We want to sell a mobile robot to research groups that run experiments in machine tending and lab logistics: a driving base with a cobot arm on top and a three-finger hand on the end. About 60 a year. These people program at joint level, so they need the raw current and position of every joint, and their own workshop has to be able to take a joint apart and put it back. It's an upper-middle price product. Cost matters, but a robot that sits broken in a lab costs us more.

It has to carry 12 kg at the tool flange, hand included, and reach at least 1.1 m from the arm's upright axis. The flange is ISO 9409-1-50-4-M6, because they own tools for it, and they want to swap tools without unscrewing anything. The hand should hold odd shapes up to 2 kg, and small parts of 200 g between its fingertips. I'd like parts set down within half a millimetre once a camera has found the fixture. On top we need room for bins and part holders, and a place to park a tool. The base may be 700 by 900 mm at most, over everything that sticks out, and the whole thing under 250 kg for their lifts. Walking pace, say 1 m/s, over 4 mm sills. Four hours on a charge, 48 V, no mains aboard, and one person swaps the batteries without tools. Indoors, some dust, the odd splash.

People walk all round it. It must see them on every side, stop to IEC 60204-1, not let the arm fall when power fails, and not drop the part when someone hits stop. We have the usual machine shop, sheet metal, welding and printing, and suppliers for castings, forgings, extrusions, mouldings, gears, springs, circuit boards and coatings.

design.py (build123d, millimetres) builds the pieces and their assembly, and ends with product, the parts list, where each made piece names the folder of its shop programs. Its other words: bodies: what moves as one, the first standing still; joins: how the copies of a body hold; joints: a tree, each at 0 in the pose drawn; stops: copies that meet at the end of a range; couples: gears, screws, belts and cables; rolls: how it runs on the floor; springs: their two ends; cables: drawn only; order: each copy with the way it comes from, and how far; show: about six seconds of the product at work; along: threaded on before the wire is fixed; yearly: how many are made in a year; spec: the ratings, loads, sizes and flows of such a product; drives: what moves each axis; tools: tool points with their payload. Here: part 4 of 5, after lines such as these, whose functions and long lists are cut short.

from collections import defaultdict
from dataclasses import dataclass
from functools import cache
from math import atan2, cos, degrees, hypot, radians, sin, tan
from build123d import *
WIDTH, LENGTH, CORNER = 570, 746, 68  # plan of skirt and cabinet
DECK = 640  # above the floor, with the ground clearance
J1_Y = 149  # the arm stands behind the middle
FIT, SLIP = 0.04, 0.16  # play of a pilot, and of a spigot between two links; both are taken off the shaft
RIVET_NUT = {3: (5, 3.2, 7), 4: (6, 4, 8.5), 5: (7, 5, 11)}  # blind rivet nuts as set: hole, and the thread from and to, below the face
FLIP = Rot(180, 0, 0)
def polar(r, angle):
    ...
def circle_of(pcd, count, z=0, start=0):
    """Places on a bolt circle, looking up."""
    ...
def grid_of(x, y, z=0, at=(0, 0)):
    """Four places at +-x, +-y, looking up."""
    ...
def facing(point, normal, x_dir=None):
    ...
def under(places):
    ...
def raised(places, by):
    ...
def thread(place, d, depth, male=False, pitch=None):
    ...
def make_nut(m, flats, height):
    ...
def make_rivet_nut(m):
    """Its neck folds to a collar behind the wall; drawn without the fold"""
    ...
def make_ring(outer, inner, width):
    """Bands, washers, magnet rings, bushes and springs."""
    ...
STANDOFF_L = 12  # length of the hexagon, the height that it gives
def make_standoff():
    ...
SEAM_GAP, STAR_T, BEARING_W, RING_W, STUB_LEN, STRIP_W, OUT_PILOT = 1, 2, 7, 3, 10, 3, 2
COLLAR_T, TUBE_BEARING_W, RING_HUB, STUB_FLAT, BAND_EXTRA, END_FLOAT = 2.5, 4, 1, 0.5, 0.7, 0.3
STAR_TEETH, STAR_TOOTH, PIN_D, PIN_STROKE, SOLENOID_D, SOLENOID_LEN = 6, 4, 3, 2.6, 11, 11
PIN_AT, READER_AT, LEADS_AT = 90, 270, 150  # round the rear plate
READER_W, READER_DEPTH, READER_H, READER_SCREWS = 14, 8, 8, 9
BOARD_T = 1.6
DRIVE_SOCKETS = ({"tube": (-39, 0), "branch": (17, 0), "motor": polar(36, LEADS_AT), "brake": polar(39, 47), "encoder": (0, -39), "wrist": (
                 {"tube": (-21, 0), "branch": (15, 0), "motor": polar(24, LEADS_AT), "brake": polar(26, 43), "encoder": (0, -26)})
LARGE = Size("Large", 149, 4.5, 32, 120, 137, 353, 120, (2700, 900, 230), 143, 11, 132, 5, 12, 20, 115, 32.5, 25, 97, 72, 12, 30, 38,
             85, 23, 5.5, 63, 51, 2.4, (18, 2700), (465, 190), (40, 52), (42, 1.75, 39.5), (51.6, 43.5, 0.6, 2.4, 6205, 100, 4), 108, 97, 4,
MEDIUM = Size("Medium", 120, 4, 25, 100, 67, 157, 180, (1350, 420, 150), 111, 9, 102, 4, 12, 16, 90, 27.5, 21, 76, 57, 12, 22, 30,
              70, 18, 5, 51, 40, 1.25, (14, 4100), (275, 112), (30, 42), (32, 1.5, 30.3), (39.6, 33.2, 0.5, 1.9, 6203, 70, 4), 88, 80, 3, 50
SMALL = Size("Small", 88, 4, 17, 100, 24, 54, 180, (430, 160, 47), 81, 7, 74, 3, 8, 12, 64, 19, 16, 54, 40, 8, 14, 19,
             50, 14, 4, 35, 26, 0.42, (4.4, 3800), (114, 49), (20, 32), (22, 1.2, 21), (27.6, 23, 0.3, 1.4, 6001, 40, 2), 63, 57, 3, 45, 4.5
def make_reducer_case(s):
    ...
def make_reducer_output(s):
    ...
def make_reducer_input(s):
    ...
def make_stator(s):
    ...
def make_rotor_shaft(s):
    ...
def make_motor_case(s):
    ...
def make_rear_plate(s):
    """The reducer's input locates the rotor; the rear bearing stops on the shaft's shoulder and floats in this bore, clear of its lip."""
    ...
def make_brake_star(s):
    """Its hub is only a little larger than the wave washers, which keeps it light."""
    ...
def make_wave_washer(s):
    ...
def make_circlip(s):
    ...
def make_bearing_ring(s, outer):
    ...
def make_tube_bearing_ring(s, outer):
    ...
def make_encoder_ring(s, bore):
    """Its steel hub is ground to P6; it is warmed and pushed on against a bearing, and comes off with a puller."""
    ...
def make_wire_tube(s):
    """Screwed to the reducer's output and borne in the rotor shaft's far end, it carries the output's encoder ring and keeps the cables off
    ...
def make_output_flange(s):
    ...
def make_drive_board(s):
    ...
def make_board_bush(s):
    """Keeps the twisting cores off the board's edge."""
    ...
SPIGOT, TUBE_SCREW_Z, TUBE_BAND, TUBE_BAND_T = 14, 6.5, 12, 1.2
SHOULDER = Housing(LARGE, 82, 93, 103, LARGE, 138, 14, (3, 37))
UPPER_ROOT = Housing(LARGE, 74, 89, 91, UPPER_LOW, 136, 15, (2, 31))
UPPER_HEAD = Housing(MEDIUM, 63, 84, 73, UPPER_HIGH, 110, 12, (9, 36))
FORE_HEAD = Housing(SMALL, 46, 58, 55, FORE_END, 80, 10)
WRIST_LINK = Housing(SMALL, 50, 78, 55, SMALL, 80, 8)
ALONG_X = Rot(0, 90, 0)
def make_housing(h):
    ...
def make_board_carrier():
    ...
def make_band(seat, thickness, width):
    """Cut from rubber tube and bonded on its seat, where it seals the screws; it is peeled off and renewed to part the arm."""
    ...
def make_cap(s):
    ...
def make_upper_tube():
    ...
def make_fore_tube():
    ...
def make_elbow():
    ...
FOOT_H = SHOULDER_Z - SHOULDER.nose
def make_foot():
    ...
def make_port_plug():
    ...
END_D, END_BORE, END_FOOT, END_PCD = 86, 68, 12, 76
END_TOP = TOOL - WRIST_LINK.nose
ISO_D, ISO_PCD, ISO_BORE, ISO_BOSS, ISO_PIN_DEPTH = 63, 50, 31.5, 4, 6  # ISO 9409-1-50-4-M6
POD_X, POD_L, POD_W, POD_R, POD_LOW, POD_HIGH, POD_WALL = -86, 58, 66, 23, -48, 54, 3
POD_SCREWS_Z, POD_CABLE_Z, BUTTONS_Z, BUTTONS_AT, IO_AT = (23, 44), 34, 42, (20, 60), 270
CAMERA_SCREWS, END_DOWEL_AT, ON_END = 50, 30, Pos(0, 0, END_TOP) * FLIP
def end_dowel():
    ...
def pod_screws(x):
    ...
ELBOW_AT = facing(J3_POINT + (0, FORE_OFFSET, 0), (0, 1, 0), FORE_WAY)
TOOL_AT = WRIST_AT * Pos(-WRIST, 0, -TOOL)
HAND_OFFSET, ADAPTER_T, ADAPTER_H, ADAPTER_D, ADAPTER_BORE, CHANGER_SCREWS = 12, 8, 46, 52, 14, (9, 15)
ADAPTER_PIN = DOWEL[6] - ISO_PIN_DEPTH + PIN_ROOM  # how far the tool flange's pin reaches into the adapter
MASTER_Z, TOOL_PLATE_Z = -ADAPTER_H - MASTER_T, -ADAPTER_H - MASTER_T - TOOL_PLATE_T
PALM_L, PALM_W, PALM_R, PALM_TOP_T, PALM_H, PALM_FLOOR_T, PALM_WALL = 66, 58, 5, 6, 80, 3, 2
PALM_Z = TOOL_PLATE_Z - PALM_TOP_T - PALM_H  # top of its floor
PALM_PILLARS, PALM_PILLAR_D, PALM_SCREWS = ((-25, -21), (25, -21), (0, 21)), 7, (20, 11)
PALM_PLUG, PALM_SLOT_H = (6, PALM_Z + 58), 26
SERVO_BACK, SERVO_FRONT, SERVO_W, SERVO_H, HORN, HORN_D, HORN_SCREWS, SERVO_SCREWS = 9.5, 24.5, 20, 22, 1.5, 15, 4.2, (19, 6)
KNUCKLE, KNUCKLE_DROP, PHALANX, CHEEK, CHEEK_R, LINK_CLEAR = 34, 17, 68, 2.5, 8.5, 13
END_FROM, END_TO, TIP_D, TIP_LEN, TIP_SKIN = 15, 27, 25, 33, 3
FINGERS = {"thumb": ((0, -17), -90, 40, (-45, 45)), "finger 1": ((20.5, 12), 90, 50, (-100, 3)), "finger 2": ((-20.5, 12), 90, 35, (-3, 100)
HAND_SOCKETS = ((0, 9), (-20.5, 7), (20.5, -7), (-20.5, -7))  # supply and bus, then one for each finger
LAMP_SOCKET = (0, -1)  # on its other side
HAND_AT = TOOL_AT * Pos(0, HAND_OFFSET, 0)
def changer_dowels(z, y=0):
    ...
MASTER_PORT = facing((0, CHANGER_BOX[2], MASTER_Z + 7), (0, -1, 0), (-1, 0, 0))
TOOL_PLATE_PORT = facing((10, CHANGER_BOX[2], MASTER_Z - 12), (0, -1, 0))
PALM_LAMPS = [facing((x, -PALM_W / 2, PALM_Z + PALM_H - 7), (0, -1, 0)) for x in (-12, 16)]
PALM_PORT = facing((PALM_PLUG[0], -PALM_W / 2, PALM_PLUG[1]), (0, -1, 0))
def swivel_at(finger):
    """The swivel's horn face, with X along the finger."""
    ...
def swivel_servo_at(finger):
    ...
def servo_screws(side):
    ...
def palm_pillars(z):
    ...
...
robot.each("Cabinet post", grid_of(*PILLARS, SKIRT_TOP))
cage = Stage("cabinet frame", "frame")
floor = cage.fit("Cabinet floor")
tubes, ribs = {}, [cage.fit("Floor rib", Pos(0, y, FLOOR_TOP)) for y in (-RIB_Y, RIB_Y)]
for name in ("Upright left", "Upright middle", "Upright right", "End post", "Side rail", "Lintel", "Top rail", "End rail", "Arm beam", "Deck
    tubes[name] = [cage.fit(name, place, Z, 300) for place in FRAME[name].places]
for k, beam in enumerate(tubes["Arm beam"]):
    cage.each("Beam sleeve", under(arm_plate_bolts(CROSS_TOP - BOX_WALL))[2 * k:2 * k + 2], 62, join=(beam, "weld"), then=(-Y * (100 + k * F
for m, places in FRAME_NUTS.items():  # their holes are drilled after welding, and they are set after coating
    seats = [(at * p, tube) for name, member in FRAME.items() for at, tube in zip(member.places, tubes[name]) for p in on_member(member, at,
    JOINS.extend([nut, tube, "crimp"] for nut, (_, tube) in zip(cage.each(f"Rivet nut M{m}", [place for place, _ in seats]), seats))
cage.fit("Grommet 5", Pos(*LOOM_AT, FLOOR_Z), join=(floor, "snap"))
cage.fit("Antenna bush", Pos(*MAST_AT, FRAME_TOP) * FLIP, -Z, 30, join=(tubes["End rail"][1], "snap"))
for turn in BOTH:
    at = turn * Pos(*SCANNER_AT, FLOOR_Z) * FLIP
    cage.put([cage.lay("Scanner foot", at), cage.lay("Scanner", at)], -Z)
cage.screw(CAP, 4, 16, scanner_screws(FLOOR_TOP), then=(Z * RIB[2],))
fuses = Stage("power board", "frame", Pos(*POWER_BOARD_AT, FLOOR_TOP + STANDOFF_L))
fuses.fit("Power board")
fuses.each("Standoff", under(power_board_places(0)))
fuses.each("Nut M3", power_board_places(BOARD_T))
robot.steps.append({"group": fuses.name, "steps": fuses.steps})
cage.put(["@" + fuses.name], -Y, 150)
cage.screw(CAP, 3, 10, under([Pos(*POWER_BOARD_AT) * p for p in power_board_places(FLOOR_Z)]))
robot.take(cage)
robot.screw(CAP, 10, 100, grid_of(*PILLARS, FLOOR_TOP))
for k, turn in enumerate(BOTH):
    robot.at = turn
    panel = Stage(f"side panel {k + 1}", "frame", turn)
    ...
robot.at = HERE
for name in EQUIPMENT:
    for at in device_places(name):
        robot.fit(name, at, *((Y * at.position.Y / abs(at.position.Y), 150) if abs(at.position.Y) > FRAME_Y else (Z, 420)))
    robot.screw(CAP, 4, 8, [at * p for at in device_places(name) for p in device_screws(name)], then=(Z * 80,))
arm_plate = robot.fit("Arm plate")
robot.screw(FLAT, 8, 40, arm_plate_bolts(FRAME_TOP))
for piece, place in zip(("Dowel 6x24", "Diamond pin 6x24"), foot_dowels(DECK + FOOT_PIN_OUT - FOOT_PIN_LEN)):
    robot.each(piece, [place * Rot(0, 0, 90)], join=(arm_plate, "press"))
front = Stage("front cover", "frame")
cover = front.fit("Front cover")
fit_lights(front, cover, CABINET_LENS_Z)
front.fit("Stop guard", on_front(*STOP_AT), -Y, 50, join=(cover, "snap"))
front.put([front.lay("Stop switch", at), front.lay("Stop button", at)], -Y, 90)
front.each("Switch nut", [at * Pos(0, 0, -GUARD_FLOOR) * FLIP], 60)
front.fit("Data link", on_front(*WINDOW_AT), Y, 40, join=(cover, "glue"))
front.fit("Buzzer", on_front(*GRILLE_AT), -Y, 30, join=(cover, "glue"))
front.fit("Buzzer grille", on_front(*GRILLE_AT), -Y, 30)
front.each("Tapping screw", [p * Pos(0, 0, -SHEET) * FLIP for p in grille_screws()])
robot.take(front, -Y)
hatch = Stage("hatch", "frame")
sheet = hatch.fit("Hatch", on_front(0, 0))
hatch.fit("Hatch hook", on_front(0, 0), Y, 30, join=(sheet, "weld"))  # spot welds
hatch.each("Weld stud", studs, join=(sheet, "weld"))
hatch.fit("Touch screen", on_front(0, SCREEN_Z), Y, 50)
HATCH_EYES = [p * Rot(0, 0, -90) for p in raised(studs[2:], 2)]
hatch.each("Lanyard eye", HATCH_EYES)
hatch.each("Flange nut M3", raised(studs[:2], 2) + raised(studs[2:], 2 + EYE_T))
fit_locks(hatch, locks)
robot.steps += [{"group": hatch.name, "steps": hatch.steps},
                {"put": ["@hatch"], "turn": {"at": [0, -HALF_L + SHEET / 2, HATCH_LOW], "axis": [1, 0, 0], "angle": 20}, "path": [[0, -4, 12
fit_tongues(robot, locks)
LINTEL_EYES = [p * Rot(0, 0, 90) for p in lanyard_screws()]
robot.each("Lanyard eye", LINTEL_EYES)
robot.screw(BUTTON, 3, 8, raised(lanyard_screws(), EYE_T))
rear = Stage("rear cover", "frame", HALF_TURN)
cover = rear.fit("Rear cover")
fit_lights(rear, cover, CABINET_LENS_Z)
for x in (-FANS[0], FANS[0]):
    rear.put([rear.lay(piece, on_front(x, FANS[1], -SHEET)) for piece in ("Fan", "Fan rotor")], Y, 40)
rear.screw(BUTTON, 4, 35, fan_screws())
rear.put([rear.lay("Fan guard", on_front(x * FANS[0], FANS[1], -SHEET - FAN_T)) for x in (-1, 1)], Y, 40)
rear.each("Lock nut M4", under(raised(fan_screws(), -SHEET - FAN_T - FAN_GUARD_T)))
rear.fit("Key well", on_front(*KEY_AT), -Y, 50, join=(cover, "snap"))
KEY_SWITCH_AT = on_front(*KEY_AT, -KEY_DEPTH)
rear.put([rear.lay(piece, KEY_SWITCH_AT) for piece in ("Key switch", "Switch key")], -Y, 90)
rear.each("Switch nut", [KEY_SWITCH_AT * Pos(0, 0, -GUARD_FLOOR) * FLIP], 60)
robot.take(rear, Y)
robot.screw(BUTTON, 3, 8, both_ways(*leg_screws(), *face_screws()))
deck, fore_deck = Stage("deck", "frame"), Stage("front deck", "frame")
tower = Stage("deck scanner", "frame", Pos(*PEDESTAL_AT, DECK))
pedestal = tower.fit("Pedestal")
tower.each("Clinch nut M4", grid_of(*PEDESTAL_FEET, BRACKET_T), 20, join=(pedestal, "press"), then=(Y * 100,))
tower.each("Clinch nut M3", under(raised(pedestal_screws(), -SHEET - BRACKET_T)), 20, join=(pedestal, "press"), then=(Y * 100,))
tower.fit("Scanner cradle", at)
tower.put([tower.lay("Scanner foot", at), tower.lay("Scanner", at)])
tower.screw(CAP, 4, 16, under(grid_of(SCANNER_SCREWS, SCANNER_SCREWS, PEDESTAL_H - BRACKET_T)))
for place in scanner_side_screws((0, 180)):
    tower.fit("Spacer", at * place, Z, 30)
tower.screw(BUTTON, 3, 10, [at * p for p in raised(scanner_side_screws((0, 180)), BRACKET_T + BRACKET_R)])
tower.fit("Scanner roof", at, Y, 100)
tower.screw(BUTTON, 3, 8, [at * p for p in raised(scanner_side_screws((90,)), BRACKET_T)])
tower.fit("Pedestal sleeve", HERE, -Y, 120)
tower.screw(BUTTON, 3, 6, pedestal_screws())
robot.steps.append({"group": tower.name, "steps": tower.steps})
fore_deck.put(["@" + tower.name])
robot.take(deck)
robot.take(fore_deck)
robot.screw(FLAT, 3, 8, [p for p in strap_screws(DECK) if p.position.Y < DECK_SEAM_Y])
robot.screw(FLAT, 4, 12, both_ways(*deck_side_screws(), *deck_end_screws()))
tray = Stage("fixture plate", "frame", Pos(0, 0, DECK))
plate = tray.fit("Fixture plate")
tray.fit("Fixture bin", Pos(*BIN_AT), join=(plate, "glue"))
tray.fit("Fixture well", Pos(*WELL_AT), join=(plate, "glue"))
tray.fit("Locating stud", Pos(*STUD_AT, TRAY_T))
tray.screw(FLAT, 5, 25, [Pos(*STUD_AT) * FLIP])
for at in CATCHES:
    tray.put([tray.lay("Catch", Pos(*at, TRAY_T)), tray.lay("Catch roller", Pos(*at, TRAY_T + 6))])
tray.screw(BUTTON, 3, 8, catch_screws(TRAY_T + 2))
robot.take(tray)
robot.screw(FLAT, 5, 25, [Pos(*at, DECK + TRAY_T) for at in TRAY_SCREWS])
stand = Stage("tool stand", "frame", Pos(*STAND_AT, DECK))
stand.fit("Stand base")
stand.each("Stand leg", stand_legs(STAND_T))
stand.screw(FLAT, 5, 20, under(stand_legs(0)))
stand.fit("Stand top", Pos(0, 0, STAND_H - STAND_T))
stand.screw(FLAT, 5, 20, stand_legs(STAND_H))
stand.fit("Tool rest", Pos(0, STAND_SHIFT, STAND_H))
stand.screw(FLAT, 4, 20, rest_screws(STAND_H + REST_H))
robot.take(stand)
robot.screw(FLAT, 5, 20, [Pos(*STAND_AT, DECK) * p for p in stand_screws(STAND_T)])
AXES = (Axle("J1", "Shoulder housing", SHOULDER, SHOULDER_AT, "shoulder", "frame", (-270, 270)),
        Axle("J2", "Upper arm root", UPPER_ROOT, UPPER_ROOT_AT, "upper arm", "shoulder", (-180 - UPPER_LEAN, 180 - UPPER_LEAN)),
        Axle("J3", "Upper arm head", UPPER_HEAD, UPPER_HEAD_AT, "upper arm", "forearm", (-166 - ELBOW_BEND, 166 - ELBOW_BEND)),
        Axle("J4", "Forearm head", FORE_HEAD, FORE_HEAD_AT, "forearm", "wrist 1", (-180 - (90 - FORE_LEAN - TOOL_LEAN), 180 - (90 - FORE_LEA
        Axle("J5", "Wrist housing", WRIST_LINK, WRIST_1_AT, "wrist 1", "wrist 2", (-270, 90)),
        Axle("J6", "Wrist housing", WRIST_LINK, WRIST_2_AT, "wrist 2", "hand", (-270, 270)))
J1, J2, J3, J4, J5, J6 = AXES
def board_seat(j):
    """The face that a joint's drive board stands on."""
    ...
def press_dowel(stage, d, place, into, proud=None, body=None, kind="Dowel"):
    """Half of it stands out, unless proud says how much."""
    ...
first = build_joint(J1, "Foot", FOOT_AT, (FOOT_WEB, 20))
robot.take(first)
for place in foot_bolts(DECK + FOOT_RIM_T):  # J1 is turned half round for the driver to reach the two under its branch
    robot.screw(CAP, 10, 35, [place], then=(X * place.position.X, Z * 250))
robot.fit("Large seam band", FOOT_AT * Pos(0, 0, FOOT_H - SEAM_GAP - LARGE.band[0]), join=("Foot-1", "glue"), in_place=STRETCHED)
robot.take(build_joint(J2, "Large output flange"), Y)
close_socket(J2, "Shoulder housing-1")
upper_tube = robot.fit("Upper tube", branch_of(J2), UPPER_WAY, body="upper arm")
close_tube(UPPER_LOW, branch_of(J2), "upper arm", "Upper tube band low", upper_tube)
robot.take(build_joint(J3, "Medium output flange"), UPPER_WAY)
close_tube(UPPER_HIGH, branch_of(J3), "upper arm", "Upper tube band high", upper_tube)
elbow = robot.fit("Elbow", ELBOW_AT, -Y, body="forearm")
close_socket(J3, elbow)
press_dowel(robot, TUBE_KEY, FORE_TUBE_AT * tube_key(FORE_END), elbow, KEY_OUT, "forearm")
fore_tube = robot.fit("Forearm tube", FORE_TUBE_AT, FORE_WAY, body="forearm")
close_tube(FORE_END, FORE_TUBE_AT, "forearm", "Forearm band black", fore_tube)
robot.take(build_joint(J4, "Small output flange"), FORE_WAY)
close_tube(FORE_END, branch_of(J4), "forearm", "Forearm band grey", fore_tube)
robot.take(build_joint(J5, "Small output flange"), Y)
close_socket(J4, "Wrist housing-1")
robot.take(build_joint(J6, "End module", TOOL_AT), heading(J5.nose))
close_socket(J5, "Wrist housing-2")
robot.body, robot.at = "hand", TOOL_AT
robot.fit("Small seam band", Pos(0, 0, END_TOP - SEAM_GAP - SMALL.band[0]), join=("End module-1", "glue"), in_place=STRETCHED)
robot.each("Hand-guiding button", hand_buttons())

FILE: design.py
WRIST_PORT = facing((0, -END_D / 2, POD_CABLE_Z), (0, -1, 0), (1, 0, 0))
robot.each("Angled plug", [WRIST_PORT], 12)
press_dowel(robot, 3, end_dowel() * FLIP, "End module-1", kind=DIAMOND)
flange = robot.fit("Tool flange", HERE, -Z)
robot.screw(FLAT, 3, 12, under(circle_of(END_PCD, 6, ISO_BOSS)))
robot.fit("Camera pod", HERE, -X)
robot.screw(CAP, 4, 12, pod_screws(-END_D / 2 - 6))
robot.fit("Camera", Pos(POD_X, 0, POD_LOW), -Z)
robot.each("Tapping screw", under([Pos(POD_X, y * CAMERA_SCREWS / 2, POD_LOW - 2) for y in (-1, 1)]))
press_dowel(robot, 6, Rot(0, 0, 270) * Pos(ISO_PCD / 2, 0) * FLIP, flange, ADAPTER_PIN, kind=DIAMOND)
adapter = robot.fit("Hand adapter", HERE, -Z)

robot.screw(CAP, 6, 16, under(circle_of(ISO_PCD, 4, -ADAPTER_T, 45)))
robot.at = HAND_AT
for place, kind in zip(under(changer_dowels(-ADAPTER_H)), ("Dowel", DIAMOND)):
    press_dowel(robot, 4, place, adapter, kind=kind)
master = robot.fit("Changer master", HERE, -Z)
robot.screw(CAP, 4, 25, under(grid_of(*CHANGER_SCREWS, MASTER_Z + 6)))
robot.each("Angled plug", [MASTER_PORT])

hand = Stage("hand", "hand", HAND_AT)
hand.fit("Palm floor")
swivels = {}
for finger in FINGERS:
    at = swivel_servo_at(finger)
    swivels[finger] = [hand.lay("Finger actuator", at), hand.lay("Finger actuator output", at, f"{finger} knuckle")]
    hand.put(swivels[finger])
    hand.screw(CAP, 2, 6, raised([at * p for p in servo_screws(-1)], PALM_FLOOR_T))
hand.each("Palm pillar", palm_pillars(PALM_Z))
hand.screw(FLAT, 3, 10, under(palm_pillars(PALM_Z - PALM_FLOOR_T)))
shell = hand.fit("Palm shell", HERE, Z, 100)
hand.each("Palm plug", [PALM_PORT])
hand.each("Panel nut M8", under(raised([PALM_PORT], -PALM_WALL)), 12, then=(Z * 60,))
hand.each("Hand lamp", PALM_LAMPS, join=(shell, "glue"))
brain = Stage("palm top", "hand", HAND_AT * Pos(0, 0, TOOL_PLATE_Z))
brain.fit("Palm top")
brain.each("Standoff", under(hand_board_places(-PALM_TOP_T)))
brain.fit("Hand board", Pos(0, 0, -PALM_TOP_T - STANDOFF_L) * FLIP, -Z)
brain.screw(CAP, 3, 6, under(hand_board_places(-PALM_TOP_T - STANDOFF_L - BOARD_T)))
robot.steps.append({"group": brain.name, "steps": brain.steps})
hand.put(["@" + brain.name])
hand.screw(FLAT, 3, 12, palm_pillars(TOOL_PLATE_Z))
hand.fit("Changer tool plate", join=(master, "snap"))
hand.screw(CAP, 4, 20, grid_of(*PALM_SCREWS, MASTER_Z - 7))
hand.each("Changer plug", [TOOL_PLATE_PORT])
FINGER_FRAMES = {}
for finger, (_, _, bend, sweep_range) in FINGERS.items():
    knuckle, link, end = (f"{finger} {word}" for word in ("knuckle", "link", "end"))
    knuckle_at = HAND_AT * swivel_at(finger)
    link_at = knuckle_at * KNUCKLE_AXIS
    end_at = link_at * Pos(PHALANX, 0, 0) * Rot(0, bend, 0)
    tip = Stage(finger + " tip", end, end_at)
    tip.fit("Finger end")
    core = tip.fit("Tip core", Pos(END_TO, 0, 0) * ALONG_X, X, 20)
    tip.screw(FLAT, 4, 20, [facing((END_FROM, 0, 0), (-1, 0, 0))])
    tip.fit("Finger tip", Pos(END_TO, 0, 0) * ALONG_X, X, 40, join=(core, "press"))
    digit = Stage(finger, link, link_at)
    digit.fit("Finger link")
    near = [digit.lay("Finger actuator", link_servos()[0] * SEATED), digit.lay("Finger actuator output", ACROSS * SEATED, knuckle)]
    far = [digit.lay("Finger actuator", link_servos()[1] * SEATED), digit.lay("Finger actuator output", link_at.inverse() * end_at * ACROSS * SEATED, end)]
    digit.put(near, -Z, 30)
    digit.put(far, -Z, 30)
    digit.screw(CAP, 2, 6, link_screws())
    digit.fit("Knuckle", KNUCKLE_AXIS.inverse(), -X, 40, knuckle)
    digit.screw(CAP, 2, 6, fork_screws(), knuckle)
    digit.at = end_at
    digit.put(["@" + tip.name], X, 40)
    digit.screw(CAP, 2, 6, fork_screws(), end)
    robot.steps += [{"group": stage.name, "steps": stage.steps} for stage in (tip, digit)]
    hand.at = knuckle_at
    hand.put(["@" + digit.name], -Z, 60)
    hand.screw(CAP, 2, 8, under([Pos(0, y * HORN_SCREWS, -KNUCKLE_HUB - KNUCKLE_T) for y in (-1, 1)]), knuckle)
    hinge(f"{finger} swivel", "hand", knuckle, knuckle_at, sweep_range)
    hinge(f"{finger} root", knuckle, link, link_at, (-5, 100), Y)
    hinge(f"{finger} bend", link, end, end_at, (-5 - bend, 90 - bend), Y)
    for word, pair in (("swivel", swivels[finger]), ("root", near), ("bend", far)):
        DRIVES.append({"joint": f"{finger} {word}", "by": pair, "rated": 0.7, "peak": 1.2, "speed": 300, "brake": False})
    FINGER_FRAMES[finger] = knuckle_at, link_at
robot.take(hand, heading(HAND_AT, -Z), 60)


# ================================================================ electrics
# Rails
#   48 V battery, 40 A: two packs of 20 Ah, each with its own fuse -> 4 mm2 -> breaker -> main contactor, whose coil the key switch feeds from the breaker
#   48 V charge, 20 A: plates -> each pack's own charge port, which its protection board switches and which keeps the plates dead off the dock; both packs report to the computer by CAN
#   48 V drives, 40 A: main contactor -> two contactors in series -> arm controller (31 A) or, with the arm stowed, two fuses of 20 A -> wheel drivers (15 A, 45 A peak)
#   48 V arm: arm controller, fused at 25 A -> 2 x 2.5 mm2 to J1, J2 and J3 -> 7.5 A fuse on J3's board -> 2 x 0.75 mm2 to J4, J5 and J6
#   24 V, 14 A, which no stop cuts: main contactor -> 10 A fuse -> converter -> power board, six fused outputs: safety controller with scanners and contactor coils, signal module, fans, data link,
#      the arm controller's logic and tool rail, the wheel drivers' logic with brakes and rod clamps
#   12 V, 12 A, which no stop cuts: main contactor -> 5 A fuse -> converter -> computer, router, touch screen, deck display
#   24 V tool, 4.5 A, which no stop cuts: arm controller -> 2 x 0.5 mm2, through all six boards -> camera, and wrist socket -> changer -> hand board -> nine finger actuators (2.3 A, 3.9 A peak)
#   No mains comes aboard, and no rail passes 60 V.
# Drives and inputs
#   J1 to J3: motor from the large drive board's bridge (20 A, 35 A for seconds), brake solenoid from its low-side switch, encoder head on its 5 V port
#   J4 to J6: the same on the small drive board (8 A, 9 A for seconds)
#   wheels: motor, brake, rod clamp and encoder in one cable from each wheel driver; the drivers take CAN from the computer
#   fingers: swivel, root and end actuator in a chain from one of the hand board's three fused bus sockets; the palm's two lamps from its outputs
#   corner lights (left and right), buzzer and deck lamp <- signal module <- CAN from the computer; data link and antenna's router -> computer
#   hand-guiding buttons -> wrist socket; four speakers <- computer
# Stops (IEC 60204-1); the hand keeps its grip through both, and the key is turned off only with the hand empty
#   three scanners, and four safety edges in two loops -> safety controller -> stop inputs of arm controller and wheel drivers: the motors brake and hold, with power on (category 2)
#   stop button (two channels) -> safety controller: the motors brake, the brakes close, and after 1.2 s both contactors drop (category 1); a restart is asked for at the touch screen
#   arm controller's output for the folded arm, and the clamps' switches through the wheel drivers' cables -> safety controller: unless the arm is folded, the wheel drivers' safe torque off, which also shuts the clamps;
#      unless both clamps are shut, the arm controller's stop input as soon as the arm leaves the fold
# Outside the arm a cable is drawn as one strand with its return and its other cores; ties and plug shells are left out
# The trunk is four loose PTFE strands, each drawn at its size: plus, minus, the tool pair, and the bus pair with the camera's coaxial lead, which passes each board by an in-line plug
BEND = 3.2  # radius of every bend, in diameters


def via(body, at, *spots):
    return [(body, Vector(point(at, *spot))) for spot in spots]


def cable(d, *runs, finish="black rubber"):
    """A cable over the corners of its runs, each corner rounded."""
    corners = [corner for run in runs for corner in run]
    ways = [(b[1] - a[1]).normalized() for a, b in zip(corners, corners[1:])]
    through = [(*corners[0], ways[0])]
    for (body, spot), before, after in zip(corners[1:], ways, ways[1:]):
        back = BEND * d * tan(radians(before.get_angle(after)) / 2)
        through += [(body, spot - before * back, before), (body, spot + after * back, after)]
    through.append((*corners[-1], ways[-1]))
    apart = [b for a, b in zip(through, through[1:]) if (b[1] - a[1]).length > 0.6]
    CABLES.append({"d": d, "finish": finish, "through": [[body, [round(v, 2) for v in spot], [round(v, 4) for v in way]] for body, spot, way in through[:1] + apart]})


def fixed(*spots):
    return via("frame", HERE, *spots)


def socket(name, along, k=0):
    """A socket in the top of a piece of equipment."""
    width, height = EQUIPMENT[name][2:4]
    return point(device_places(name)[k], along, 9 - width / 2, height - 6)


def outlet(k):
    return point(Pos(*POWER_BOARD_AT, FLOOR_TOP + STANDOFF_L + BOARD_T), *POWER_SOCKETS[k])


def rise(spot, level):
    return fixed(spot, (spot[0], spot[1], FLOOR_TOP + level))


def span(d, start, end, level, *over, finish="black rubber"):
    """Up from one socket, across at a level above the cabinet's floor, and down into another."""
    cable(d, rise(start, level), fixed(*[(x, y, FLOOR_TOP + level) for x, y in over]), rise(end, level)[::-1], finish=finish)


def loom(d, below, r, angle, end, level):
    """From the base through both grommets to a socket in the cabinet."""
    x, y = Vector(*LOOM_AT).add(polar(r, angle)).to_tuple()[:2]
    cable(d, fixed(*below, (x, y, below[-1][2]), (x, y, FLOOR_TOP + level)), rise(end, level)[::-1])


def feed(d, start, *spots):
    """Up from a socket to the height of the first spot, and on."""
    cable(d, fixed(start, (start[0], start[1], spots[0][2]), *spots))


# ---------------------------------------------------------------- base
UNDER_TOP = TOP_Z - 6


def from_pack(y, z):
    """Up out of a plug behind the left door."""
    x = -(BATTERY[0] + BATTERY_PLUG[0]) / 2 - 2
    return [(x, y, BATTERY_Z + BATTERY_PLUG[1]), (x, y, z)]


for k, side in enumerate((-1, 1)):  # no lead lies in a pack's way out
    for d, off, y, angle, end, level in ((7, -14, 24, 180 - 25 * side, socket("Breaker", 10 * k - 22), 150), (3, 0, 36, 180 - 60 * side, socket("Computer", 8 + 4 * k), 84)):
        start = from_pack(side * (BATTERY_Y + off), UNDER_TOP - 3 + 3 * (d < 7))
        loom(d, [*start, (start[1][0], side * y, start[1][2])], 17, angle, end, level + 12 * k)
    z, x = 136 + 3 * side, 3 * side
    past_wheel = [(-256, 280, z), (-256, 40 - BATTERY_Y, z)] if side < 0 else [(-232, 280, z)]
    cable(5, fixed((x, HALF_L, CHARGE_Z), (x, CHARGE_LEAD_AT[1], CHARGE_Z), (x, CHARGE_LEAD_AT[1], z), (-120, 280, z), *past_wheel, *from_pack(side * (BATTERY_Y + 14), z)[::-1]))
for k, side in enumerate((-1, 1)):
    x, y = LOOM_AT[0] - 7, LOOM_AT[1] - 7 * side
    cable(7, via(f"{('left', 'right')[k]} carrier", carrier_at(side), (0, MOTOR_SQUARE / 2 + 6, -115), (0, 61, -115)), fixed((x, y, WHEEL_D / 2 + 61), (x, y, FLOOR_TOP + 185 + 12 * k), (side * 215, -5, FLOOR_TOP + 185 + 12 * k)),
          rise(socket("Wheel driver", -50, k), 185 + 12 * k)[::-1])
    cable(3, via(f"{('left', 'right')[k]} carrier", carrier_at(side), (ROD_Y, 22, -CLAMP[2]), (ROD_Y, 22, -60), (ROD_Y, MOTOR_SQUARE / 2 + 3, -115), (10, MOTOR_SQUARE / 2 + 3, -115)))
STRIP_R = CORNER - SHEET - 4.8
for k, (x, y) in enumerate(((1, -1), (1, 1), (-1, 1), (-1, -1))):
    corner = lambda r, z: (x * (CORNER_AT[0] + r * cos(radians(45))), y * (CORNER_AT[1] + r * sin(radians(45))), z)
    loom(2.5, [corner(STRIP_R, SKIRT_LENS_Z), corner(STRIP_R - 11, SKIRT_LENS_Z), corner(STRIP_R - 11, UNDER_TOP)], 20, 90 * k - 60, socket("Signal module", -26 + 4 * k), 104 + 3 * k)
    feed(2.5, socket("Signal module", -10 + 4 * k), corner(0, CABINET_LENS_Z - 8 - 3 * k), corner(STRIP_R - 20, CABINET_LENS_Z), corner(STRIP_R, CABINET_LENS_Z))
for side in (-1, 1):  # each end's safety edge is in series with one side's
    x, z = side * (HALF_W - 3.4), RAIL_Z - 2.5
    loom(2.5, [(x, side * 215, z), (side * (TUB_HALF + 2.5), side * 215, z), (side * (TUB_HALF + 2.5), side * 215, UNDER_TOP - 2)], 20, 90 - 90 * side, socket("Safety controller", 30 + 4 * side), 120 + 2 * side)
    cable(2.5, fixed(*[(x, side * y, RAIL_TOP + up) for y, up in ((300, 2.5), (300, 14), (280, 14), (280, 2.5))]))

# ---------------------------------------------------------------- cabinet
RED, GREY_LEAD, YELLOW = "#b02018 rubber", "grey rubber", "#d8b410 rubber"
span(7, socket("Breaker", 22), socket("Main contactor", 18), 134, finish=RED)
span(7, socket("Main contactor", -18), socket("Contactor", 16), 116, finish=RED)
span(7, socket("Contactor", -16), socket("Contactor", -16, 1), 100, finish=RED)
span(7, socket("Contactor", 16, 1), socket("Arm controller", 130), 270, finish=RED)
span(7, socket("Contactor", 5, 1), socket("Fuse block", 9), 205, finish=RED)
span(5, socket("Fuse block", 25), socket("Wheel driver", -30, 1), 215, finish=RED)
span(5, socket("Fuse block", 18), socket("Wheel driver", -30), 225, (-215, -5), finish=RED)
span(7, socket("Main contactor", -8), socket("Fuse block", -24), 148, finish=RED)
span(4, socket("Fuse block", -15), socket("Converter 24 V", 60), 176, finish=RED)
span(4, socket("Fuse block", -7), socket("Converter 12 V", 40), 135, finish=RED)
span(5, socket("Converter 24 V", -50), outlet(0), 96, (-195, -250), finish=RED)
span(4, socket("Converter 12 V", -40), socket("Computer", 70), 142, finish=RED)
span(3, socket("Converter 12 V", -30), socket("Router", 40), 246, finish=RED)
span(4, outlet(1), socket("Safety controller", -30), 100, finish=RED)
span(3, outlet(2), socket("Signal module", 26), 70, finish=RED)
span(5, outlet(5), socket("Arm controller", 100), 258, finish=RED)
span(5, socket("Safety controller", 0), socket("Arm controller", 60), 268, finish=YELLOW)
span(3.5, socket("Computer", -70), socket("Signal module", 20), 90, finish=GREY_LEAD)
for k in range(2):
    span(2.5, socket("Safety controller", 14 + 5 * k), socket("Contactor", -7, k), 92 + 4 * k)
    span(3.5, socket("Computer", 20 + 8 * k), socket("Wheel driver", 20, k), 236 + 5 * k, (215 * (2 * k - 1), -5), finish=GREY_LEAD)
    span(3.5, socket("Safety controller", 22 + 4 * k), socket("Wheel driver", 35, k), 166 + 5 * k, (215 * (2 * k - 1), -5), finish=YELLOW)
    span(3, outlet(6), socket("Wheel driver", 48, k), 156 + 4 * k, (215 * (2 * k - 1), -5), finish=RED)
    x, y = (v * (1 - 2 * k) for v in SCANNER_AT)
    span(5, (x, y, FLOOR_Z), socket("Safety controller", -20 + 8 * k), 130 + 125 * k, finish=YELLOW)
    feed(3, outlet(3), ((1 - 2 * k) * FANS[0], 320, FLOOR_TOP + 250 + 4 * k), ((1 - 2 * k) * FANS[0], 320, FANS[1]), ((1 - 2 * k) * FANS[0], HALF_L - SHEET - FAN_T, FANS[1]))
span(4, socket("Computer", 56), socket("Safety controller", -37), 112, finish=GREY_LEAD)
span(5, socket("Computer", 0), socket("Arm controller", -120), 262, finish=GREY_LEAD)
span(5, socket("Computer", -12), socket("Router", -30), 252, finish=GREY_LEAD)
for k, (x, y) in enumerate(((-1, -1), (1, -1), (-1, 1), (1, 1))):
    z = SPEAKER_Z + 70 + 3 * k
    feed(2.5, socket("Computer", -50 - 5 * k), (x * 230, y * SPEAKER_Y, z), (x * 230, y * SPEAKER_Y, SPEAKER_Z), (x * (HALF_W - 30), y * SPEAKER_Y, SPEAKER_Z))
BEHIND = -HALF_L + 90
feed(4, socket("Safety controller", 6), (STOP_AT[0], BEHIND + 10, STOP_AT[1]), (STOP_AT[0], GUARD_DEPTH + 40 - HALF_L, STOP_AT[1]))
key = point(HALF_TURN * KEY_SWITCH_AT, 0, -10, -30)
for source, x in ((socket("Breaker", 8), 2), (socket("Main contactor", 6), -2)):
    feed(3, source, (key[0] + x, key[1] - 60, KEY_AT[1] - 56 + x), (key[0] + x, key[1], KEY_AT[1] - 56 + x), (key[0] + x, *key[1:]))
feed(3, socket("Router", 20), (MAST_AT[0], 320, CROSS_TOP - DEEP - 10), (*MAST_AT, CROSS_TOP - DEEP + 10), (*MAST_AT, DECK + MAST_FOOT[1] - 12))
feed(3, socket("Computer", 64), (WINDOW_AT[0] - 20, BEHIND - 30, WINDOW_AT[1]), (WINDOW_AT[0] - 20, 20 - HALF_L, WINDOW_AT[1]))
feed(2.5, outlet(4), (WINDOW_AT[0], outlet(4)[1] - 12, WINDOW_AT[1]), (WINDOW_AT[0], 20 - HALF_L, WINDOW_AT[1]))
feed(3, socket("Signal module", 8), (GRILLE_AT[0], BEHIND - 30, GRILLE_AT[1] - 36), (GRILLE_AT[0], BEHIND - 30, GRILLE_AT[1]), (GRILLE_AT[0], -HALF_L, GRILLE_AT[1]))
feed(3, socket("Signal module", 14), (*DECK_LAMP_AT, CROSS_TOP - DEEP - 20), (*DECK_LAMP_AT, DECK - 9))
feed(5, socket("Safety controller", -3), (*PEDESTAL_AT, FLOOR_TOP + 280), (*PEDESTAL_AT, DECK + PEDESTAL_H + BRACKET_T))
for d, source, x in ((5, socket("Computer", 42), -60), (3, socket("Converter 12 V", -20), 60)):
    z = SCREEN_Z + 45  # the loop is longer than the hatch's lanyards
    feed(d, source, (x, BEHIND + 20, z), (x, BEHIND + 20, z - 125), (x, BEHIND - 30, z - 125), (x, BEHIND - 30, z), (x, 28 - HALF_L, z))
    feed(d, [source[0] + 6, *source[1:]], (DISPLAY_AT[0] + x / 2, 245, FLOOR_TOP + 272 + d), (DISPLAY_AT[0] + x / 2, 245, DECK - 16))

for low, high in zip(HATCH_EYES, LINTEL_EYES):
    a, b = (point(eye, EYE_LEN, 0, 1.8) for eye in (low, high))
    cable(1.5, fixed(a, (*a[:2], a[2] + 10), (b[0], b[1] + 20, a[2] + 10), (b[0], b[1] + 20, b[2] - 80), (*b[:2], b[2] - 80), b), finish="stainless steel")

# ---------------------------------------------------------------- arm
# The trunk's loose strands wind round one another in each wire tube. That takes up under 1 mm, which the bows over the board give; they are tied to a standoff before their plugs.
TRUNK_D, WRIST_CORE, TRUNK_PITCH, PLUG_H, SIGNAL_PLUG_H, FLAT_LEAD = 2.7, 1.7, 2.8, 18, 8, 1.2
PHASE_LEAD, BESIDE_CASE = {LARGE: 2, MEDIUM: 1.8, SMALL: 1.4}, {LARGE: 60, MEDIUM: 49.1, SMALL: 34.8}
BOARD_TOP, BOW = STANDOFF_L + BOARD_T, BEND * TRUNK_D + 0.7
drive_socket = lambda j, name: DRIVE_SOCKETS[j.housing.size is SMALL][name]


def in_square(k):
    return (k // 2 - 0.5) * TRUNK_PITCH, (k % 2 - 0.5) * TRUNK_PITCH


def in_row(k):
    return (k % 2 - 0.5) * TRUNK_PITCH * (1 + 2 * (k // 2))


def over_the_board(j, k, name="tube"):
    """From the board's middle hole into a socket."""
    (a, b), (x, y) = in_square(k), drive_socket(j, name)
    top = BOARD_TOP + PLUG_H + BOW + a + TRUNK_PITCH / 2
    return via(j.body, board_seat(j), (a, b, top), (x - a, y + b, top), (x - a, y + b, BOARD_TOP))


def through_the_joint(j, k):
    """From the next link into the wire tube's mouth."""
    return via(j.output, j.rear, (*in_square(k), -j.housing.size.seat - 12))


def to_the_branch(j, k):
    """From the board, down beside the motor case, and into the branch."""
    s, y = j.housing.size, in_row(k)
    x, top, beside = drive_socket(j, "branch")[0], BOARD_TOP + PLUG_H + BOW, BESIDE_CASE[s]
    level = j.housing.nose - s.seat - s.plate_z
    return via(j.body, board_seat(j), (x, y, BOARD_TOP), (x, y, top), (beside, y, top), (beside, y, level), (beside + 2 * BOW, y, level))


def out_of_j4(k):
    """From its wire tube, down beside the motor case, and through the middle of its board."""
    (a, b), y, beside = in_square(k), in_row(k), BESIDE_CASE[SMALL]
    top, level = SMALL.tube_end + BOW - a + TRUNK_PITCH / 2, FORE_HEAD.nose - SMALL.seat
    return via(J4.body, J4.rear, (a, b, top), (beside, y, top), (beside, y, level)) + via(J4.body, board_seat(J4), (a, b, 0)) + over_the_board(J4, k)


for k in range(4):
    colour, (a, b) = (RED, "black rubber", YELLOW, GREY_LEAD)[k], in_square(k)
    thin = WRIST_CORE if k < 2 else TRUNK_D
    start = socket("Arm controller", in_row(k))
    cable(TRUNK_D, rise(start, 275), fixed((in_row(k), J1_Y - 30, FLOOR_TOP + 275)), via("frame", J1.rear, (a, b, -LARGE.seat - FOOT_H - 90)), over_the_board(J1, k), finish=colour)
    cable(TRUNK_D, to_the_branch(J1, k)[:-1], through_the_joint(J2, k), over_the_board(J2, k), finish=colour)
    cable(TRUNK_D, to_the_branch(J2, k), to_the_branch(J3, k)[::-1], finish=colour)
    x, y = drive_socket(J4, "branch")
    cable(thin, over_the_board(J3, k, "wrist")[::-1], through_the_joint(J3, k), via("forearm", ELBOW_AT, (0, in_row(k), 20), (38, in_row(k), 0)),
          via("forearm", board_seat(J4), (x, y + in_row(k), 100), (x, y + in_row(k), BOARD_TOP)), finish=colour)
    cable(thin, to_the_branch(J5, k)[:-1], through_the_joint(J4, k), out_of_j4(k), finish=colour)
    cable(thin, to_the_branch(J6, k)[:-1], through_the_joint(J5, k), over_the_board(J5, k), finish=colour)


def into_socket(j, d, angle, r, end, plug_h, y=0):
    """From the radius r on the board's seat, round the board's edge and down into a socket at the radius end."""
    edge, top = max(r, j.housing.size.board[0] / 2 + d / 2 + 0.4), BOARD_TOP + plug_h + BEND * d + 0.7
    return via(j.body, board_seat(j) * Rot(0, 0, angle), *[(r, y, 3.8), (edge, y, 7.9)] * (r < edge), (edge, y, top), (end, y, top), (end, y, BOARD_TOP))


def beside_j4(angle, r, y=0):
    """In the forearm head's branch, on the way to the board."""
    return via(J4.body, board_seat(J4) * Rot(0, 0, angle), (r, y, -SPIGOT - 12))


for j in AXES:
    s, d = j.housing.size, PHASE_LEAD[j.housing.size]
    for y in (-d, 0, d):  # the phases leave through the channel in the motor case; their glass-fibre sleeve is left out
        way = via(j.body, j.rear * Rot(0, 0, LEADS_AT), (s.stator / 2 - 2.2, y, s.lead_z), (s.channel_r, y, s.lead_z))
        if j is J4:
            way += via(j.body, j.rear * Rot(0, 0, LEADS_AT), (s.channel_r, y, s.plate_z + 15)) + via(j.body, j.rear, (31, 13 + y, s.plate_z + 15), (31, 13 + y, s.plate_z - 4)) + beside_j4(LEADS_AT, s.channel_r, y)
        cable(d, way, into_socket(j, d, LEADS_AT, s.channel_r, hypot(*drive_socket(j, "motor")) - 1, PLUG_H, y), finish=RED)
    for name, start, side in (("brake", (SOLENOID_D / 2, s.pin_r), 1), ("encoder", (0, -s.ring_d / 2 - 0.3 - READER_DEPTH), -1)):  # flat leads
        x, y = drive_socket(j, name)
        angle, z, edge = degrees(atan2(y, x)), s.plate_z + 5.5, s.board[0] / 2 + 1
        way = via(j.body, j.rear, (*start, z))
        if j is J4:
            way = via(j.body, j.rear, (*start, z) if side > 0 else (READER_W / 2, start[1] + 3, z), (26, 22 * side, z), (26, 22 * side, 20)) + beside_j4(angle, 28) + into_socket(j, FLAT_LEAD, angle, 28, hypot(x, y), SIGNAL_PLUG_H)
        else:
            way += via(j.body, j.rear, (*polar(edge, angle), z)) + into_socket(j, FLAT_LEAD, angle, edge, hypot(x, y), SIGNAL_PLUG_H)
        cable(FLAT_LEAD, way, finish=GREY_LEAD)

# ---------------------------------------------------------------- wrist and hand
LOOP_Z = END_FOOT + 8  # in the end module each lead lies in a loop
cable(TRUNK_D, over_the_board(J6, 2)[::-1], via("hand", J6.rear, (*in_square(2), -SMALL.seat - END_TOP + LOOP_Z)),
      via("hand", TOOL_AT, (22, 0, LOOP_Z), (22, -20, POD_CABLE_Z - 4), (0, -20, POD_CABLE_Z), (0, 7 - END_D / 2, POD_CABLE_Z)), finish=YELLOW)
cable(TRUNK_D, over_the_board(J6, 1)[::-1], via("hand", J6.rear, (*in_square(1), -SMALL.seat - END_TOP + LOOP_Z)),
      via("hand", TOOL_AT, (0, 22, LOOP_Z), (-20, 22, POD_CABLE_Z - 4), (-20, 0, POD_CABLE_Z), (POD_X, 0, POD_CABLE_Z), (POD_X, 0, POD_LOW + 50)), finish=GREY_LEAD)
for angle in BUTTONS_AT:
    cable(1.2, via("hand", TOOL_AT, (*polar(END_D / 2 - 9, angle), BUTTONS_Z), (*polar(20, angle), BUTTONS_Z), (2.5, -22, POD_CABLE_Z + 2), (2.5, 7 - END_D / 2, POD_CABLE_Z + 2)))
cable(4, via("hand", TOOL_AT * WRIST_PORT, (0, -20, 18.5), (0, -30, 18.5)), via("hand", HAND_AT * MASTER_PORT, (0, -30, 18.5), (0, -20, 18.5)))
cable(4, via("hand", HAND_AT * TOOL_PLATE_PORT, (0, 0, 58), (0, 0, 80)), via("hand", HAND_AT, (8, -150, -98), (7, -144, -122)), via("hand", HAND_AT * PALM_PORT, (0, 0, 50), (0, 0, 30)))
BOARD_FACE = TOOL_PLATE_Z - PALM_TOP_T - STANDOFF_L - BOARD_T
hand_socket = lambda k: (HAND_SOCKETS[k][0], -HAND_SOCKETS[k][1], BOARD_FACE)
cable(2, via("hand", HAND_AT, (PALM_PLUG[0], 4 - PALM_W / 2, PALM_PLUG[1]), (*hand_socket(0)[:2], PALM_PLUG[1]), hand_socket(0)))
for k, lamp in enumerate(PALM_LAMPS):
    for n in (0, 1):
        x, y, z = point(lamp, 0, 0, -5)
        pin, z = LAMP_SOCKET[0] + 2 * k + n - 1.5, z + 0.9 * n - 0.45
        cable(0.7, via("hand", HAND_AT, (x, y, z), (x, y + 4, z), (pin, y + 4, z), (pin, -LAMP_SOCKET[1], z), (pin, -LAMP_SOCKET[1], BOARD_FACE + BOARD_T)), finish=(RED, "black rubber")[n])
for k, (finger, (knuckle_at, link_at)) in enumerate(FINGER_FRAMES.items(), 1):
    into, z = point(swivel_servo_at(finger), 13, 0, SERVO_H / 2), PALM_Z + SERVO_H + 12
    cable(1.6, via("hand", HAND_AT, hand_socket(k), (*hand_socket(k)[:2], z + 16), (*into[:2], z), into))
    cable(1.6, via("hand", knuckle_at, (SERVO_BACK, 0, 7), (20, 0, 7)), via(f"{finger} link", link_at, (16, 0, 15), (PHALANX / 2, 0, 15), (PHALANX / 2, 0, 3), (SERVO_FRONT, 0, 3)))
    cable(1.6, via(f"{finger} link", link_at, (SERVO_FRONT, 0, -3), (PHALANX - SERVO_FRONT, 0, -3)))

# ================================================================ pieces
AL, CAST, STEEL, SHEET_STEEL, TURNING_STEEL, NYLON = "aluminium 6061-T6", "aluminium A356", "mild steel S235", "steel DC01", "free-cutting steel 11SMnPb30", "PA12"
BLUE, WHITE, PALE, DARK, GREY, BLACK, BRIGHT = "#12397a paint", "#f4f4f5 paint", "#d4d5d7 paint", "#303234 paint", "#757371 paint", "#262626 anodised aluminium", "aluminium"
WHEEL_MOTOR = "brushless servo gear motor 48 V 400 W, planetary 20 to 1, with encoder and spring brake"
CASTOR = "heavy-duty swivel castor, top plate 90 x 75, 75 x 32 polyurethane on cast iron, 180 kg"
CHARGER, LIDAR = "charging contacts, two poles, 60 V 30 A", "safety laser scanner 275 degrees, 24 V 4 W"

E_STOP, KEY_SWITCH = "emergency stop 22 mm, two break contacts, turn to release", "key switch 22 mm, 48 V 2 A"
COOLING_FAN, ROLLER_CATCH = "fan 80 x 25, 24 V 2 W", "roller catch 44 x 18"
SOLENOID = "tubular brake solenoid 11 x 11, 12 V 3 W, with hardened pin and return spring"
FINGER_SERVO = "finger servo actuator 20 x 34 x 22, 24 V 6 W, geared DC motor with position sensor, 0.7 N m"


def reducer(s):
    return f"strain wave reducer, hollow unit {s.gear} with crossed roller output bearing, {s.ratio} to 1, {s.rated} N m, bore {s.bore}"


def frameless(s):
    return f"frameless torque motor {s.stator} x {s.stack}, bore {s.rotor}, {s.torque} N m, 48 V, wound for {s.wound[0]} A and {s.wound[1]} rpm"


def ball_bearing(s):
    return f"thin section ball bearing {s.bearing[0]} x {s.bearing[1]} x {BEARING_W}, radial"


def tube_bearing(s):
    return f"thin section ball bearing {s.tube[2]} x {s.tube[3]} x {TUBE_BEARING_W}, radial"


def wave_washer(s):
    return f"wave spring washer for bearing {s.wave[4]}, {s.wave[0]} x {s.wave[1]} x {s.wave[2]}, {s.wave[5]} N"


def diamond_pin(d, length):
    return f"diamond locating pin, hardened and ground, shank {d} s6 x {length / 2:g}, head {d - FIT:g} x {length / 2:g}"


def rivet_thread(m):
    _, start, end = RIVET_NUT[m]
    return [thread(Pos(0, 0, -start), m, end - start)]


def made(name, material, finish, folder=None):
    return {"folder": folder or name.lower().replace(" ", "_"), "material": material, "finish": finish}


def bought(what, material, finish, grams, tapped=(), **more):
    return {"bought": what, "material": material, "finish": finish, "grams": grams, **({"threads": list(tapped)} if tapped else {}), **more}


def copies(piece, shape):
    return [place * shape for place in PLACES[piece]]


def grip(root, bend):
    return {f"{finger} {word}": angle for finger in FINGERS for word, angle in (("root", root), ("bend", bend))}


if __name__ == "__main__":
    assembly = Compound(children=[
        *copies("Chassis tub", make_tub()),  # Chassis tub
        *copies("Top plate", make_top_plate()),  # Top plate
        *copies("Bumper rail", make_bumper_rail()),  # Bumper rail
        *copies("Latch keeper", make_keeper()),  # Latch keeper
        *copies("Rail post", make_rail_post()),  # Rail post
        *copies("Rail hanger", make_hanger()),  # Rail hanger
        *copies("Base pillar", make_base_pillar()),  # Base pillar
        *copies("Cabinet post", make_cabinet_post()),  # Cabinet post
        *copies("Beam sleeve", make_beam_sleeve()),  # Beam sleeve
        *copies("Guide rod", make_guide_rod()),  # Guide rod
        *copies("Wheel carrier", make_carrier()),  # Wheel carrier
        *copies("Wheel hub", make_wheel_hub()),  # Wheel hub
        *copies("Wheel spring", make_ring(SPRING_D, SPRING_D - 2 * SPRING_WIRE, TOP_Z - CARRIER_TOP)),  # Wheel spring
        *copies("Guide bush", make_guide_bush()),  # Guide bush
        *copies("Rod clamp", make_rod_clamp()),  # Rod clamp
        *copies("Wheel motor", make_wheel_motor()),  # Wheel motor
        *copies("Wheel motor output", make_wheel_motor_output()),  # Wheel motor output
        *copies("Tyre", make_tyre()),  # Tyre
        *copies("Castor plate", make_castor_plate()),  # Castor plate
        *copies("Castor fork", make_castor_fork()),  # Castor fork
        *copies("Castor wheel", make_castor_wheel()),  # Castor wheel
        *copies("Battery", make_battery()),  # Battery
        *copies("Battery slide", make_battery_slide()),  # Battery slide
        *copies("Grommet 6", make_grommet(LOOM_HOLE, TOP_T)),  # Grommet 6
        *copies("Grommet 5", make_grommet(LOOM_HOLE, FLOOR_T)),  # Grommet 5
        *copies("Tub grommet", make_grommet(LEAD_HOLE, TUB_T)),  # Tub grommet
        *copies("Deck grommet", make_grommet(LEAD_HOLE, DECK_T)),  # Deck grommet
        *copies("Antenna bush", make_grommet(MAST_HOLE, SLIM)),  # Antenna bush
        *copies("Front skirt", make_skirt_end(False)),  # Front skirt
        *copies("Rear skirt", make_skirt_end(True)),  # Rear skirt
        *copies("Side door", make_skirt_door()),  # Side door
        *copies("Latch", make_latch()),  # Latch
        *copies("End bumper", make_bumper(True)),  # End bumper
        *copies("Side bumper", make_bumper(False)),  # Side bumper
        *copies("Corner lens", make_lens()),  # Corner lens
        *copies("Light strip", make_light_strip()),  # Light strip
        *copies("Charging block", make_charge_block()),  # Charging block
        *copies("Charging plate", make_charge_plate()),  # Charging plate
        *copies("Cabinet floor", make_floor()),  # Cabinet floor
        *copies("Floor rib", make_floor_rib()),  # Floor rib
        *copies("Rivet nut M3", make_rivet_nut(3)),  # Rivet nut M3
        *copies("Rivet nut M4", make_rivet_nut(4)),  # Rivet nut M4
        *copies("Rivet nut M5", make_rivet_nut(5)),  # Rivet nut M5
        *copies("Upright left", make_member("Upright left")),  # Upright left
        *copies("Upright middle", make_member("Upright middle")),  # Upright middle
        *copies("Upright right", make_member("Upright right")),  # Upright right
        *copies("Side rail", make_member("Side rail")),  # Side rail
        *copies("Top rail", make_member("Top rail")),  # Top rail
        *copies("Arm beam", make_member("Arm beam")),  # Arm beam
        *copies("Deck beam", make_member("Deck beam")),  # Deck beam
        *copies("End post", make_member("End post")),  # End post
        *copies("Lintel", make_member("Lintel")),  # Lintel
        *copies("End rail", make_member("End rail")),  # End rail
        *copies("Scanner foot", make_scanner_foot()),  # Scanner foot
        *copies("Scanner", make_scanner()),  # Scanner
        *copies("Arm controller", make_device("Arm controller")),  # Arm controller
        *copies("Wheel driver", make_device("Wheel driver")),  # Wheel driver
        *copies("Converter 24 V", make_device("Converter 24 V")),  # Converter 24 V
        *copies("Converter 12 V", make_device("Converter 12 V")),  # Converter 12 V
        *copies("Computer", make_device("Computer")),  # Computer
        *copies("Safety controller", make_device("Safety controller")),  # Safety controller
        *copies("Contactor", make_device("Contactor")),  # Contactor
        *copies("Main contactor", make_device("Main contactor")),  # Main contactor
        *copies("Signal module", make_device("Signal module")),  # Signal module
        *copies("Breaker", make_device("Breaker")),  # Breaker
        *copies("Fuse block", make_device("Fuse block")),  # Fuse block
        *copies("Router", make_device("Router")),  # Router
        *copies("Power board", make_power_board()),  # Power board
        *copies("Large drive board", make_drive_board(LARGE)),  # Large drive board
        *copies("Small drive board", make_drive_board(SMALL)),  # Small drive board
        *copies("Large board bush", make_board_bush(LARGE)),  # Large board bush
        *copies("Small board bush", make_board_bush(SMALL)),  # Small board bush
        *copies("Board carrier", make_board_carrier()),  # Board carrier
        *copies("Hand board", make_hand_board()),  # Hand board
        *copies("Standoff", make_standoff()),  # Standoff
        *copies("Front cover", make_end_cover(False)),  # Front cover
        *copies("Rear cover", make_end_cover(True)),  # Rear cover
        *copies("Side panel", make_side_panel()),  # Side panel
        *copies("Hatch", make_hatch()),  # Hatch
        *copies("Hatch hook", make_hatch_hook()),  # Hatch hook
        *copies("Lanyard eye", make_lanyard_eye()),  # Lanyard eye
        *copies("Side bar", make_side_bar()),  # Side bar
        *copies("Lock tongue", make_tongue()),  # Lock tongue
        *copies("Speaker", make_speaker()),  # Speaker
        *copies("Cam lock", make_lock()),  # Cam lock
        *copies("Panel nut M16", make_nut(LOCK_D, 20, 4)),  # Panel nut M16
        *copies("Touch screen", make_screen()),  # Touch screen
        *copies("Weld stud", make_weld_stud()),  # Weld stud
        *copies("Flange nut M3", make_nut(3, 7, 3)),  # Flange nut M3
        *copies("Stop guard", make_stop_guard()),  # Stop guard
        *copies("Key well", make_stop_guard(KEY_DEPTH)),  # Key well
        *copies("Stop switch", make_panel_switch(8)),  # Stop switch
        *copies("Stop button", make_stop_button()),  # Stop button
        *copies("Key switch", make_panel_switch(8)),  # Key switch
        *copies("Switch key", make_switch_key()),  # Switch key
        *copies("Switch nut", make_nut(22, 27, 5)),  # Switch nut
        *copies("Data link", make_data_window()),  # Data link
        *copies("Buzzer grille", make_grille()),  # Buzzer grille
        *copies("Buzzer", make_buzzer()),  # Buzzer
        *copies("Fan", make_fan_frame()),  # Fan
        *copies("Fan rotor", make_fan_rotor()),  # Fan rotor
        *copies("Fan guard", make_fan_guard()),  # Fan guard
        *copies("Deck", make_deck()),  # Deck
        *copies("Front deck", make_deck(True)),  # Front deck
        *copies("Deck strap", make_deck_strap()),  # Deck strap
        *copies("Arm plate", make_arm_plate()),  # Arm plate
        *copies("Deck pocket", make_pocket()),  # Deck pocket
        *copies("Grey nest", make_nest()),  # Grey nest
        *copies("Black nest", make_nest()),  # Black nest
        *copies("Deck display", make_display()),  # Deck display
        *copies("Deck lamp", make_deck_lamp()),  # Deck lamp
        *copies("Mast", make_mast()),  # Mast
        *copies("Antenna", make_antenna()),  # Antenna
        *copies("Fixture plate", make_tray()),  # Fixture plate
        *copies("Fixture bin", make_bin()),  # Fixture bin
        *copies("Fixture well", make_bin(WELL)),  # Fixture well
        *copies("Locating stud", make_stud()),  # Locating stud
        *copies("Catch", make_catch()),  # Catch
        *copies("Catch roller", make_catch_ball()),  # Catch roller
        *copies("Stand base", make_stand_base()),  # Stand base
        *copies("Stand leg", make_stand_leg()),  # Stand leg
        *copies("Stand top", make_stand_top()),  # Stand top
        *copies("Tool rest", make_tool_rest()),  # Tool rest
        *copies("Pedestal", make_pedestal()),  # Pedestal
        *copies("Pedestal sleeve", make_pedestal_sleeve()),  # Pedestal sleeve
        *copies("Scanner cradle", make_scanner_cradle()),  # Scanner cradle
        *copies("Scanner roof", make_scanner_roof()),  # Scanner roof
        *copies("Spacer", make_ring(7, 3.2, BRACKET_R)),  # Spacer
        *copies("Foot", make_foot()),  # Foot
        *copies("Port plug", make_port_plug()),  # Port plug
        *copies("Shoulder housing", make_housing(SHOULDER)),  # Shoulder housing
        *copies("Upper arm root", make_housing(UPPER_ROOT)),  # Upper arm root
        *copies("Upper arm head", make_housing(UPPER_HEAD)),  # Upper arm head
        *copies("Forearm head", make_housing(FORE_HEAD)),  # Forearm head
        *copies("Wrist housing", make_housing(WRIST_LINK)),  # Wrist housing
        *copies("Upper tube", make_upper_tube()),  # Upper tube
        *copies("Elbow", make_elbow()),  # Elbow
        *copies("Forearm tube", make_fore_tube()),  # Forearm tube
        *copies("Large reducer case", make_reducer_case(LARGE)),  # Large reducer case
        *copies("Large reducer output", make_reducer_output(LARGE)),  # Large reducer output
        *copies("Large reducer input", make_reducer_input(LARGE)),  # Large reducer input
        *copies("Large stator", make_stator(LARGE)),  # Large stator
        *copies("Large rotor", make_ring(LARGE.gap - 1.2, LARGE.rotor, LARGE.stack)),  # Large rotor
        *copies("Large rotor shaft", make_rotor_shaft(LARGE)),  # Large rotor shaft
        *copies("Large motor case", make_motor_case(LARGE)),  # Large motor case
        *copies("Large rear plate", make_rear_plate(LARGE)),  # Large rear plate
        *copies("Large brake star", make_brake_star(LARGE)),  # Large brake star
        *copies("Large wire tube", make_wire_tube(LARGE)),  # Large wire tube
        *copies("Large output flange", make_output_flange(LARGE)),  # Large output flange
        *copies("Large cap", make_cap(LARGE)),  # Large cap
        *copies("Large wave washer", make_wave_washer(LARGE)),  # Large wave washer
        *copies("Large circlip", make_circlip(LARGE)),  # Large circlip
        *copies("Large bearing outer ring", make_bearing_ring(LARGE, True)),  # Large bearing outer ring
        *copies("Large bearing inner ring", make_bearing_ring(LARGE, False)),  # Large bearing inner ring
        *copies("Large tube bearing outer ring", make_tube_bearing_ring(LARGE, True)),  # Large tube bearing outer ring
        *copies("Large tube bearing inner ring", make_tube_bearing_ring(LARGE, False)),  # Large tube bearing inner ring
        *copies("Large motor encoder ring", make_encoder_ring(LARGE, LARGE.bearing[0])),  # Large motor encoder ring
        *copies("Large output encoder ring", make_encoder_ring(LARGE, LARGE.tube[2])),  # Large output encoder ring
        *copies("Large seam band", make_band(LARGE.od - 2 * LARGE.band[1], LARGE.band[1], LARGE.band[0] + BAND_EXTRA)),  # Large seam band
        *copies("Large seam strip", make_band(LARGE.od - 2 * LARGE.band[1], LARGE.band[1], STRIP_W)),  # Large seam strip
        *copies("Medium reducer case", make_reducer_case(MEDIUM)),  # Medium reducer case
        *copies("Medium reducer output", make_reducer_output(MEDIUM)),  # Medium reducer output
        *copies("Medium reducer input", make_reducer_input(MEDIUM)),  # Medium reducer input
        *copies("Medium stator", make_stator(MEDIUM)),  # Medium stator
        *copies("Medium rotor", make_ring(MEDIUM.gap - 1.2, MEDIUM.rotor, MEDIUM.stack)),  # Medium rotor
        *copies("Medium rotor shaft", make_rotor_shaft(MEDIUM)),  # Medium rotor shaft
        *copies("Medium motor case", make_motor_case(MEDIUM)),  # Medium motor case
        *copies("Medium rear plate", make_rear_plate(MEDIUM)),  # Medium rear plate
        *copies("Medium brake star", make_brake_star(MEDIUM)),  # Medium brake star
        *copies("Medium wire tube", make_wire_tube(MEDIUM)),  # Medium wire tube
        *copies("Medium output flange", make_output_flange(MEDIUM)),  # Medium output flange
        *copies("Medium cap", make_cap(MEDIUM)),  # Medium cap
        *copies("Medium wave washer", make_wave_washer(MEDIUM)),  # Medium wave washer
        *copies("Medium circlip", make_circlip(MEDIUM)),  # Medium circlip
        *copies("Medium bearing outer ring", make_bearing_ring(MEDIUM, True)),  # Medium bearing outer ring
        *copies("Medium bearing inner ring", make_bearing_ring(MEDIUM, False)),  # Medium bearing inner ring
        *copies("Medium tube bearing outer ring", make_tube_bearing_ring(MEDIUM, True)),  # Medium tube bearing outer ring
        *copies("Medium tube bearing inner ring", make_tube_bearing_ring(MEDIUM, False)),  # Medium tube bearing inner ring
        *copies("Medium motor encoder ring", make_encoder_ring(MEDIUM, MEDIUM.bearing[0])),  # Medium motor encoder ring
        *copies("Medium output encoder ring", make_encoder_ring(MEDIUM, MEDIUM.tube[2])),  # Medium output encoder ring
        *copies("Medium seam band", make_band(MEDIUM.od - 2 * MEDIUM.band[1], MEDIUM.band[1], MEDIUM.band[0] + BAND_EXTRA)),  # Medium seam band
        *copies("Medium seam strip", make_band(MEDIUM.od - 2 * MEDIUM.band[1], MEDIUM.band[1], STRIP_W)),  # Medium seam strip
        *copies("Small reducer case", make_reducer_case(SMALL)),  # Small reducer case
        *copies("Small reducer output", make_reducer_output(SMALL)),  # Small reducer output
        *copies("Small reducer input", make_reducer_input(SMALL)),  # Small reducer input
        *copies("Small stator", make_stator(SMALL)),  # Small stator
        *copies("Small rotor", make_ring(SMALL.gap - 1.2, SMALL.rotor, SMALL.stack)),  # Small rotor
        *copies("Small rotor shaft", make_rotor_shaft(SMALL)),  # Small rotor shaft
        *copies("Small motor case", make_motor_case(SMALL)),  # Small motor case
        *copies("Small rear plate", make_rear_plate(SMALL)),  # Small rear plate
        *copies("Small brake star", make_brake_star(SMALL)),  # Small brake star
        *copies("Small wire tube", make_wire_tube(SMALL)),  # Small wire tube
        *copies("Small output flange", make_output_flange(SMALL)),  # Small output flange
        *copies("Small cap", make_cap(SMALL)),  # Small cap
        *copies("Small wave washer", make_wave_washer(SMALL)),  # Small wave washer
        *copies("Small circlip", make_circlip(SMALL)),  # Small circlip
        *copies("Small bearing outer ring", make_bearing_ring(SMALL, True)),  # Small bearing outer ring
        *copies("Small bearing inner ring", make_bearing_ring(SMALL, False)),  # Small bearing inner ring
        *copies("Small tube bearing outer ring", make_tube_bearing_ring(SMALL, True)),  # Small tube bearing outer ring
        *copies("Small tube bearing inner ring", make_tube_bearing_ring(SMALL, False)),  # Small tube bearing inner ring
        *copies("Small motor encoder ring", make_encoder_ring(SMALL, SMALL.bearing[0])),  # Small motor encoder ring
        *copies("Small output encoder ring", make_encoder_ring(SMALL, SMALL.tube[2])),  # Small output encoder ring
        *copies("Small seam band", make_band(SMALL.od - 2 * SMALL.band[1], SMALL.band[1], SMALL.band[0] + BAND_EXTRA)),  # Small seam band
        *copies("Small seam strip", make_band(SMALL.od - 2 * SMALL.band[1], SMALL.band[1], STRIP_W)),  # Small seam strip
